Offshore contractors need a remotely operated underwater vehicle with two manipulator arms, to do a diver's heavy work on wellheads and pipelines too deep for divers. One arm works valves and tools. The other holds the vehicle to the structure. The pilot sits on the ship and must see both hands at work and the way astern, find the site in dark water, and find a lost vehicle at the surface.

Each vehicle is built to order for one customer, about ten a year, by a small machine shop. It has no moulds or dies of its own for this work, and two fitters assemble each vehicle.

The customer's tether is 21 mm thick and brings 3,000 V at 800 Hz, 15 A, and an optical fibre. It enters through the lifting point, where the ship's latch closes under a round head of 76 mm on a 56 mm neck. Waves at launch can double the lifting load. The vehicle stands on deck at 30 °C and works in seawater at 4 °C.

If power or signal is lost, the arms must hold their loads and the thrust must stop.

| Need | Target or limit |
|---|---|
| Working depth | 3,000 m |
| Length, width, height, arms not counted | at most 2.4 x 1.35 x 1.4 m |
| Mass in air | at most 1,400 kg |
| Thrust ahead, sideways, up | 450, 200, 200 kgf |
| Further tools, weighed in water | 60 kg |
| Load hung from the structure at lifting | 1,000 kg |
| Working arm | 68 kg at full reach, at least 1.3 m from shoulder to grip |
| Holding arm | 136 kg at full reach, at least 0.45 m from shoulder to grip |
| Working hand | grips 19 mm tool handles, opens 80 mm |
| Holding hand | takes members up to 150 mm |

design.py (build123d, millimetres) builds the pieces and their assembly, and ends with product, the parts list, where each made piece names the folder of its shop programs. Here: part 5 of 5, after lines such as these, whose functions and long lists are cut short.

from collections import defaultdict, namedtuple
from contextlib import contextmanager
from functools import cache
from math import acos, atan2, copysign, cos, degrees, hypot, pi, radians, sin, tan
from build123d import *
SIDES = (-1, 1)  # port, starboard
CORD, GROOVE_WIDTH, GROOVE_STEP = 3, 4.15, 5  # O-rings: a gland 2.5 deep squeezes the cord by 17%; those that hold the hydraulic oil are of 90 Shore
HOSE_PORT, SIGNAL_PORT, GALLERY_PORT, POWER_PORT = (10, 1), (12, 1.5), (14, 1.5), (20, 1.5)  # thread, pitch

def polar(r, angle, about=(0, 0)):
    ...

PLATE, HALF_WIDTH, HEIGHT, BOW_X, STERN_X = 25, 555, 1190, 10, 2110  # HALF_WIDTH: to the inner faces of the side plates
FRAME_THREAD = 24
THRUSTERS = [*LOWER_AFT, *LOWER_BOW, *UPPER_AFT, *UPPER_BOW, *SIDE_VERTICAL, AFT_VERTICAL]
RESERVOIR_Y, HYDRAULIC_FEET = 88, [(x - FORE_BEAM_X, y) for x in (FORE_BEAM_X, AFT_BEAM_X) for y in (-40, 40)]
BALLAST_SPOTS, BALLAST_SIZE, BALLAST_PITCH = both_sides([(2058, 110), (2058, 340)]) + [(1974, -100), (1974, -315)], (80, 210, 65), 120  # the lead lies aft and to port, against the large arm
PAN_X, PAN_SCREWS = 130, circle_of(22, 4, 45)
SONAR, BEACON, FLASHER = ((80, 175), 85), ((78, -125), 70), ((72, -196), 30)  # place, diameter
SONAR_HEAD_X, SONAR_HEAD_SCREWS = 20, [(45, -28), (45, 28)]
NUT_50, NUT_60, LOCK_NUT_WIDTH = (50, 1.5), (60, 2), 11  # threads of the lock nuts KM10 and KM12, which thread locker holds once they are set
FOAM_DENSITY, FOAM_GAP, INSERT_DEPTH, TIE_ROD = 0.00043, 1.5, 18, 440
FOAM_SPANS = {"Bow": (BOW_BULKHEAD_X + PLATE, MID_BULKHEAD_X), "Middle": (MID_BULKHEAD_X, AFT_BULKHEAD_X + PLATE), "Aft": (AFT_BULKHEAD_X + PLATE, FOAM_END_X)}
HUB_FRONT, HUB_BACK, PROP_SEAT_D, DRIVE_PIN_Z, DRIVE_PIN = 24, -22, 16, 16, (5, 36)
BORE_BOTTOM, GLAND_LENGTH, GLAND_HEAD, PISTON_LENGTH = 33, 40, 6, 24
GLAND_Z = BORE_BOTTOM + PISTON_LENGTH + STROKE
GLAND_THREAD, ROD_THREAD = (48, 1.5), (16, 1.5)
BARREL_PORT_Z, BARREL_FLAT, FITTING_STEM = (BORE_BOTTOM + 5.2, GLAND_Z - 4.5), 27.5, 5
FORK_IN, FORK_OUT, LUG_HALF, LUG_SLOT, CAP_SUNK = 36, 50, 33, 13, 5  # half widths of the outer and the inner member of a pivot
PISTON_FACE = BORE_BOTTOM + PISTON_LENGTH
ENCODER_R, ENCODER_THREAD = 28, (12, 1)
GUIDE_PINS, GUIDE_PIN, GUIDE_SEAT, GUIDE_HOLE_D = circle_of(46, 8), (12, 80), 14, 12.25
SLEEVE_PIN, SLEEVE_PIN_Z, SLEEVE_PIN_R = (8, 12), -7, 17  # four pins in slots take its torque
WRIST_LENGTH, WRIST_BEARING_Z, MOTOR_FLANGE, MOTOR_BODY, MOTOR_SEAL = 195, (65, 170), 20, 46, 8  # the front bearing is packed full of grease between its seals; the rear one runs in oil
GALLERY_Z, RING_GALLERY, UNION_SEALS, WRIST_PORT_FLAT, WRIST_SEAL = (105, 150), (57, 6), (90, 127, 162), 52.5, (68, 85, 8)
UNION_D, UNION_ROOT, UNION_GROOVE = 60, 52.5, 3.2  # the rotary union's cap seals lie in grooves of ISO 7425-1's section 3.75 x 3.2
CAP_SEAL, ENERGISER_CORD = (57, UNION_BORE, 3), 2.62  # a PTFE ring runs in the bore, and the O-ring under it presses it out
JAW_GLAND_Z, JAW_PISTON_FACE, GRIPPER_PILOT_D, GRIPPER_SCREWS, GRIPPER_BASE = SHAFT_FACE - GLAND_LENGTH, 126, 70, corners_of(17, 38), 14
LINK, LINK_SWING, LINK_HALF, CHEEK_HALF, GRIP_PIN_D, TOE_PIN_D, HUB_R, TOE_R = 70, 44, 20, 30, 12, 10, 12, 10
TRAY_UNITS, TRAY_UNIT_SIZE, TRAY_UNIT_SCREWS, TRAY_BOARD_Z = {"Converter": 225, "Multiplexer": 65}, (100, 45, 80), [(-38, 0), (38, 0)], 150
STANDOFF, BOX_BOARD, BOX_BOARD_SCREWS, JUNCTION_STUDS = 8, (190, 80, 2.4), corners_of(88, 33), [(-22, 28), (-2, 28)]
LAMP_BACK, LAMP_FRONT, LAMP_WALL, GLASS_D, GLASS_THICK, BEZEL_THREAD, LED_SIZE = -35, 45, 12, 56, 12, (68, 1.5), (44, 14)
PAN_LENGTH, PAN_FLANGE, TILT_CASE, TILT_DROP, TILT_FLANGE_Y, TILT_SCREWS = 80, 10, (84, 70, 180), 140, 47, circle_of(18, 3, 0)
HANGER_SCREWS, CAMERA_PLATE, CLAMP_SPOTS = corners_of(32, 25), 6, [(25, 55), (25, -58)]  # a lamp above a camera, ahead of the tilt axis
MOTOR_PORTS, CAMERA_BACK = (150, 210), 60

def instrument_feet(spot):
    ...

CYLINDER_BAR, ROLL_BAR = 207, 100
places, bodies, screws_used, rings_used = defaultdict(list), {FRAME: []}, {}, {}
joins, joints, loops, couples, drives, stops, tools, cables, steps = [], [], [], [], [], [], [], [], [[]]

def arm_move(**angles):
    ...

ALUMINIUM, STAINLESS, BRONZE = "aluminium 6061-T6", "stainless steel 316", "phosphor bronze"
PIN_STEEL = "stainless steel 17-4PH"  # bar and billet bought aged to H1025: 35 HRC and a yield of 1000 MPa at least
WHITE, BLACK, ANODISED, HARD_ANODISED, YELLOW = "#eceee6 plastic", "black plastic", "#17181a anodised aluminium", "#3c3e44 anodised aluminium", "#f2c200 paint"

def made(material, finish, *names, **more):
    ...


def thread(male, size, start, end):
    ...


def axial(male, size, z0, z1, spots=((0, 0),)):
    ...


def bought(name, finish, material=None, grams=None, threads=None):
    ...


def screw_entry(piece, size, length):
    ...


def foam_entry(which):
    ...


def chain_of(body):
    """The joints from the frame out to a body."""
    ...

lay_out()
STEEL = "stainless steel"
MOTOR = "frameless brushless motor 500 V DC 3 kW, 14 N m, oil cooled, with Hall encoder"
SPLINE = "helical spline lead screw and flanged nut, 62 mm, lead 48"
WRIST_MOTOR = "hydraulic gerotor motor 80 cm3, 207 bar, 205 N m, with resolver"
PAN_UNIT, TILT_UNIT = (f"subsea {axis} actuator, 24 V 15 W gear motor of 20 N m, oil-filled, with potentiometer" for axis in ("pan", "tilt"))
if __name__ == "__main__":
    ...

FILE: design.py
    product = {
        "name": "Leopard work-class underwater ROV with two manipulator arms",
        "yearly": 10,
        "balances": True,
        "pieces": {
            **made("PP", WHITE, "Port side plate", "Starboard side plate", "Deck", "Top plate", "Shelf", "Fascia", "Bow bulkhead", "Mid bulkhead", "Aft bulkhead"),
            **made("PP", BLACK, "Floor", "Stern bar", "Foot"),
            **made("HDPE", BLACK, "Bow strip", "Aft strip", "Docking ring"),
            **made(ALUMINIUM, "aluminium", "Bearing carrier"),
            **made(ALUMINIUM, "#c4c6c8 anodised aluminium", "Fore beam", "Aft beam", "Camera plate"),
            **made(ALUMINIUM, ANODISED, "Keel plate", "Aft frame", "Short pylon", "Middle pylon", "Long pylon", "Beam pylon", "Pylon foot", "Pod saddle", "Pod strap", "Lamp clamp", "Wrist clamp", "Motor housing", "Duct spider", "End cup", "Pod tube", "Pod bottom", "Pod head",
                   "Tank tube", "Tank bottom", "Tank head", "Oil box", "Junction lid", "Manifold"),
            **made(ALUMINIUM, HARD_ANODISED, "Arm base", "Swing yoke", "Port swing yoke", "Port boom", "Elbow lug", "Forearm", "Wrist knuckle", "Roll cap", "Roll piston", "Sensor cover", "Wrist housing"),
            **made(ALUMINIUM, "#8a8c90 anodised aluminium", "Upper arm", "Roll housing"),
            **made(ALUMINIUM, HARD_ANODISED, "Cylinder barrel", threads=axial(False, GLAND_THREAD, GLAND_Z + 13, GLAND_Z + 34)),
            **made(ALUMINIUM, ANODISED, "Lamp housing", threads=axial(True, BEZEL_THREAD, 30, LAMP_FRONT - 0.5)),
            **made(ALUMINIUM, ANODISED, "Lamp bezel", threads=axial(False, BEZEL_THREAD, 30, LAMP_FRONT - 3)),
            **made("aluminium 5052-H32", "aluminium", "Card tray"),
            **made(STAINLESS, STEEL, "Crosshead", "Lift bullet", "Propeller shaft", "Pivot cap", "Pin cap", "Idler link", "Parallel jaw"),
            **made(PIN_STEEL, STEEL, "Pivot pin", "Tail pin", "Rod pin", "Gripper pin", "Roll shaft", "Parallel gripper body", "Finger gripper body", "Drive link", "Finger"),
            **made(PIN_STEEL, STEEL, "Piston rod", threads=axial(True, ROD_THREAD, BORE_BOTTOM + 2, PISTON_FACE - 3)),
            **made(PIN_STEEL, STEEL, "Jaw rod", threads=axial(True, ROD_THREAD, JAW_PISTON_FACE - 22, JAW_PISTON_FACE - 3)),
            **made(STAINLESS, STEEL, "Wrist shaft", threads=axial(False, GLAND_THREAD, JAW_GLAND_Z + 13, JAW_GLAND_Z + 34)),
            **made(BRONZE, "bronze", "Rod bush", "Tail sleeve", "Pivot bush", "Stop tube"),
            **made(BRONZE, "bronze", "Gland", threads=axial(True, GLAND_THREAD, 14, 31)),
            **made(BRONZE, "bronze", "Piston", threads=axial(False, ROD_THREAD, 0, PISTON_LENGTH)),
            **made("acetal (POM)", BLACK, "Duct", "Upright duct"),
            **made("PA12", "#c8102e plastic", "Right propeller", "Left propeller"),
            **made("rubber NBR", "black rubber", "Box gasket"),
            **made("FR4", "green", "Node board", "Junction board", "Valve board"),
            **{f"{which} buoyancy": foam_entry(which) for which in FOAM_SPANS},
            **{piece: screw_entry(piece, size, length) for piece, (size, length) in screws_used.items()},
            **{piece: bought(f"ORING {bore}x{CORD}", "black rubber", "rubber NBR") for piece, bore in rings_used.items()},
            **{f"Bearing {size} {ring} ring": bought(name, "steel") for ring in ("inner", "outer")
               for size, name in (("6004", "BEARING 6004"), ("6002", "BEARING 6002"), ("6912", "ball bearing 6912, 60 x 85 x 13"), ("32010", "tapered roller bearing 32010, 50 x 80 x 20"))},
            "Tie rod": bought(f"threaded rod M12 x {TIE_ROD}, DIN 976", STEEL, STAINLESS, threads=axial(True, 12, 0, TIE_ROD)),
            "Lock washer M3": bought("serrated lock washer DIN 6798 A 3.2", STEEL, STAINLESS),
            "Earth lug": bought("tinned ring terminal M3, bent upright, for the earth wire", STEEL, "copper"),
            "Washer M12": bought("ISO7089 M12", STEEL, STAINLESS),
            "Large washer": bought("large washer M12, 13 x 37 x 3", STEEL, STAINLESS),
            "Stop nut M12": bought("ISO7040 M12", STEEL, STAINLESS),
            "Barrel nut": bought("barrel nut M8, 16 x 25", STEEL, STAINLESS, threads=[thread(False, 8, (-8, 0, PLATE / 2), (8, 0, PLATE / 2))]),
            "Lock nut KM10": bought("lock nut KM10, M50 x 1.5", STEEL, STAINLESS, threads=axial(False, NUT_50, 0, LOCK_NUT_WIDTH)),
            "Lock nut KM12": bought("lock nut KM12, M60 x 2", STEEL, STAINLESS, threads=axial(False, NUT_60, 0, LOCK_NUT_WIDTH)),
            "E-clip": bought("DIN6799 9", STEEL, STAINLESS),
            "Circlip": {**bought("heavy circlip DIN 471, 50 x 3", "blackened steel", "spring steel"), "flexible": True},
            "Shim": bought("bearing shim 26 x 32, 0.3 to 0.7 thick", "steel"),
            **{piece: bought(f"ISO2338 {d}x{length}", STEEL, PIN_STEEL) for piece, (d, length) in (("Drive pin", DRIVE_PIN), ("Guide pin", GUIDE_PIN), ("Sleeve pin", SLEEVE_PIN), ("Toe pin", (TOE_PIN_D, 2 * LINK_HALF)))},  # the standard's sizes, in aged steel
            "Standoff": bought("hexagon standoff M3 x 8, male and female", "brass", "brass C360", threads=axial(True, 3, 0, -5) + axial(False, 3, STANDOFF, STANDOFF - 6)),
            "Shaft seal": bought("radial shaft seal 20 x 35 x 7", "black rubber", "rubber NBR"),
            "Wrist seal": bought("radial shaft seal 68 x 85 x 8", "black rubber", "rubber NBR"),
            "Rotary cap seal": {**bought("rotary cap seal of carbon-filled PTFE, 60 x 52.5 x 3.2, 300 bar", BLACK, "PTFE"), "flexible": True},
            "Seal energiser": bought(f"ORING {UNION_ROOT}x{ENERGISER_CORD}", "black rubber", "rubber NBR"),
            "Cover seal": bought("radial shaft seal 30 x 62 x 7", "black rubber", "rubber NBR"),
            "Roll seal": bought("axial lip seal 58 x 88 x 4", "black rubber", "rubber NBR"),
            "Thruster stator": bought(MOTOR, "copper", grams=2500),
            "Thruster rotor": bought(MOTOR, "steel", grams=1450),
            "Power stage": bought("potted brushless motor driver 500 V 8 A, pressure tolerant", BLACK, grams=110),
            "Power connector": bought("subsea bulkhead connector, 8 pins and earth, 600 V 40 A, with its plug", STEEL, STAINLESS, 150, axial(True, POWER_PORT, 0, -12)),
            "Signal connector": bought("subsea bulkhead connector, 8 pins and earth, 600 V 10 A, with its plug", "brass", None, 40, axial(True, SIGNAL_PORT, 0, -11)),
            "Oil nipple": bought("hose fitting M12 x 1.5, 10 bar", STEEL, STAINLESS, 15, axial(True, SIGNAL_PORT, 0, -11)),
            "Port plug": bought("screw plug M10 x 1", STEEL, STAINLESS, threads=axial(True, HOSE_PORT, 0, -8)),
            "Banjo": bought("banjo hose fitting M10 x 1, 350 bar", STEEL, STAINLESS, 15, axial(True, HOSE_PORT, 0, -FITTING_STEM)),
            "Hose nipple": bought("straight hose fitting M10 x 1, 350 bar", STEEL, STAINLESS, 20, axial(True, HOSE_PORT, 0, -8)),
            "Supply nipple": bought("straight hose fitting M14 x 1.5, 350 bar", STEEL, STAINLESS, 35, axial(True, GALLERY_PORT, 0, -10)),
            "Gallery plug": bought("screw plug M14 x 1.5", STEEL, STAINLESS, threads=axial(True, GALLERY_PORT, 0, -10)),
            "Cartridge valve": bought("proportional 4/3 cartridge valve with lock valves, 24 V 0.4 A", STEEL, None, 170, axial(True, POWER_PORT, 0, -7)),
            "Roll valve": bought(f"proportional 4/3 cartridge valve with lock valves, limited to {ROLL_BAR} bar, 24 V 0.4 A", STEEL, None, 170, axial(True, POWER_PORT, 0, -7)),
            "Encoder ring": bought("magnetic encoder ring 42 x 66 x 2", BLACK, grams=15),
            "Encoder head": bought("subsea absolute encoder head M12 x 1", STEEL, STAINLESS, 20, axial(True, ENCODER_THREAD, 0, FORK_IN - FORK_OUT)),
            "Resolver stator": bought("potted hollow-shaft resolver 56 mm", "steel", grams=70),
            "Resolver rotor": bought("potted hollow-shaft resolver 56 mm", "steel", grams=45),
            "Spline sleeve": bought(SPLINE, "steel"),
            "Spline nut": bought(SPLINE, "bronze"),
            "Wrist motor": bought(WRIST_MOTOR, HARD_ANODISED, grams=1900, threads=[thread(False, HOSE_PORT, (*polar(WRIST_PORT_FLAT, a), -MOTOR_FLANGE / 2), (*polar(WRIST_PORT_FLAT - 9, a), -MOTOR_FLANGE / 2)) for a in MOTOR_PORTS]),
            "Wrist motor shaft": bought(WRIST_MOTOR, "steel", grams=350),
            "Hydraulic pump set": bought("subsea hydraulic pump with relief valve and compensated oil-filled motor, 500 V DC 8 kW, 207 bar 19 l/min", "black paint", grams=36000, threads=axial(False, 10, 0, FRAME_THREAD, HYDRAULIC_FEET)),
            "Oil reservoir": bought("compensated hydraulic oil reservoir 3 l with 5 um filter", "#b5121b paint", grams=10000, threads=axial(False, 10, 0, FRAME_THREAD, HYDRAULIC_FEET)),
            "Compensator": bought("oil pressure compensator 1.2 l with eight outlets", BLACK, grams=3600),
            "Transformer": bought("oil-immersed transformer 3000 V 800 Hz to 370 V, 45 kVA", "copper", grams=65000, threads=axial(True, 16, 0, -20)),
            "Rectifier": bought("rectifier 500 V DC 90 A with fuses", "aluminium", grams=1300),
            "Tether termination": bought("oil-filled tether termination 3300 V with fibre splice", STEEL, None, 3500, axial(True, POWER_PORT, 0, -16)),
            "Converter": bought("DC converter 500 V to 24 V 600 W", "aluminium", grams=900, threads=axial(False, 5, 0, 12, TRAY_UNIT_SCREWS)),
            "Multiplexer": bought("fibre multiplexer 24 V with vehicle computer, compass and depth sensor", BLACK, grams=600, threads=axial(False, 5, 0, 12, TRAY_UNIT_SCREWS)),
            "Trim weight": bought("lead trim weight 12 kg with threaded inserts", "grey paint", "lead", 12200, axial(False, 10, 0, 26, [(0, side * BALLAST_PITCH / 2) for side in SIDES])),
            "Anode": bought("zinc anode 150 x 48 x 12", "zinc", "zinc"),
            "LED module": bought("LED lamp module 24 V 30 W with driver and reflector", "#fffbe0 plastic", grams=40),
            "Lamp glass": bought("sapphire window 56 x 12", "clear", "glass", 118),
            "Camera": bought("subsea video camera 24 V 5 W, 3000 m", STEEL, None, 1100),
            "Sonar": bought("scanning obstacle sonar 24 V 12 W", ANODISED, grams=2600, threads=axial(False, 6, 0, 14, instrument_feet(SONAR[0]))),
            "Sonar boot": bought("scanning obstacle sonar 24 V 12 W", "#2458b0 plastic", grams=300),
            "Sonar head": bought("imaging sonar head 24 V 20 W", ANODISED, grams=4000, threads=axial(False, 6, 0, 14, [(x - SONAR_HEAD_X, y) for x, y in SONAR_HEAD_SCREWS])),
            "Beacon": bought("acoustic positioning beacon, self-contained", "#d8141c paint", grams=2200, threads=axial(False, 6, 0, 14, instrument_feet(BEACON[0]))),
            "Flasher": bought("recovery flasher, self-contained", ANODISED, grams=500, threads=axial(False, 6, 0, 14)),
            "Pan rotator": bought(PAN_UNIT, ANODISED, grams=900, threads=axial(False, 6, 0, -14, PAN_SCREWS)),
            "Pan rotator flange": bought(PAN_UNIT, ANODISED, grams=250),
            "Tilt rotator": bought(TILT_UNIT, ANODISED, grams=2600, threads=axial(False, 5, TILT_DROP, TILT_DROP - 14, HANGER_SCREWS)),
            "Tilt rotator shaft": bought(TILT_UNIT, STEEL, grams=450, threads=axial(False, 5, -TILT_FLANGE_Y, 11.5 - TILT_FLANGE_Y, TILT_SCREWS) + axial(False, 5, TILT_FLANGE_Y, TILT_FLANGE_Y - 11.5, TILT_SCREWS)),
        },
        "bodies": bodies,
        "joins": joins,
        # Each range is the arm's own. In some poses an arm meets the frame first, and the pilot keeps clear: the large shoulder rises past 64 degrees only with the elbow folded
        "joints": sorted(joints, key=lambda one: len(chain_of(one["moves"]))),
        "stops": stops,
        "loops": loops,
        "couples": couples,
        "drives": drives,
        "tools": tools,
        # Rails
        #   3000 V 800 Hz, 15 A: from the surface by the tether to the termination and the transformer. The stop button, its contactor and the insulation monitor are at the
        #     surface, and cut this rail; the nodes zero the thrust and shut the valves when the bus falls silent.
        #   500 V DC, 90 A: rectifier; by a 14 mm feed to each junction box (40 A, four pins of 10 A a pole) and to the pump set (16 A), and by a 7 mm lead to each pod (1.5 A).
        #   24 V DC, 25 A: the converter in each pod; by a 7 mm lead to that side's junction box (lamps, nodes, RS-485) and valve pack (3 A), and straight to cameras, sonars and actuators.
        #   207 bar, 19 l/min: pump set; by 12 mm hoses to both valve packs, and back to the reservoir. A 5 mm hose drains each wrist to the reservoir.
        #   Earth: from the tether to the tank's head, and by a core of each 500 V lead to an earth point in every pod, junction box and thruster. The tether's fibre goes on in the pods' leads.
        #   Compensation oil: the middle compensator to the tank and the termination; each outer one to its side's thrusters, junction box and valve pack.
        # Loads
        #   11 thruster motors, 6 A: each on the power stage in its end cup, which reads the Hall encoder and is set by a node board; a 10 mm lead from the junction box, six to port, five to starboard.
        #   6 lamps, 1.25 A: driver in the lamp; a 7 mm lead from a fused outlet of the junction box.
        #   3 cameras, pan and tilt actuators with their potentiometers (port pod), 2 sonars (starboard pod): a 7 mm lead each to the multiplexer. Beacon and flasher have their own cells.
        #   6 cylinders and the roll piston, 2 wrist motors, 2 jaws: a cartridge valve each, driven by the valve board, and two 5 mm hoses. Lock valves take the place of brakes.
        #   4 encoder heads and 2 resolvers of the large arm: one 4 mm bus lead from the starboard pod. The small arm is driven by rate, and its motor's resolver is not read.
        # Cables and hoses are tied to the frame every 150 mm, and end in a plug or fitting on each bought unit; neither ties nor those ends are drawn
        "cables": cables,
        "order": steps[0],
        "carries": [{"on": ["Keel plate-1", "Keel plate-2"], "newtons": 9810}],
        "show": [{"light": True, "seconds": 0.3},
                 {"move": {**arm_move(starboard_shoulder=45, elbow=-25, wrist_pitch=70, port_shoulder=-55), "camera tilt": 35, "port jaws": 4, **{one.name: 720 for one in THRUSTERS}}, "seconds": 1.8},
                 {"move": {**arm_move(starboard_swing=30, port_swing=-20), "roll piston": 12, "starboard wrist roll": 180, "port wrist roll": 90, "camera pan": 25, **{one.name: 1440 for one in THRUSTERS}}, "seconds": 1.6},
                 {"move": {"starboard jaws": -14, "port jaws": -14, **{one.name: 1800 for one in THRUSTERS}}, "seconds": 0.8},
                 {"move": {**arm_move(starboard_swing=0, starboard_shoulder=55, elbow=-85, wrist_pitch=85, port_shoulder=-20, port_swing=0), "roll piston": 0, "camera pan": 0, "camera tilt": 0,
                           **{one.name: 2520 for one in THRUSTERS}}, "seconds": 1.8}],
        "spec": {"grams": 1200000, "depth_m": 3000, "volts": 500, "watts": 36000, "ip": 68, "ambient": 30,
                 "loads": [{"in": f"{piece}-{k + 1}", "bar": bar} for piece, bar in (("Cylinder barrel", CYLINDER_BAR), ("Wrist shaft", CYLINDER_BAR), ("Roll housing", ROLL_BAR)) for k in range(len(places[piece]))]},
    }
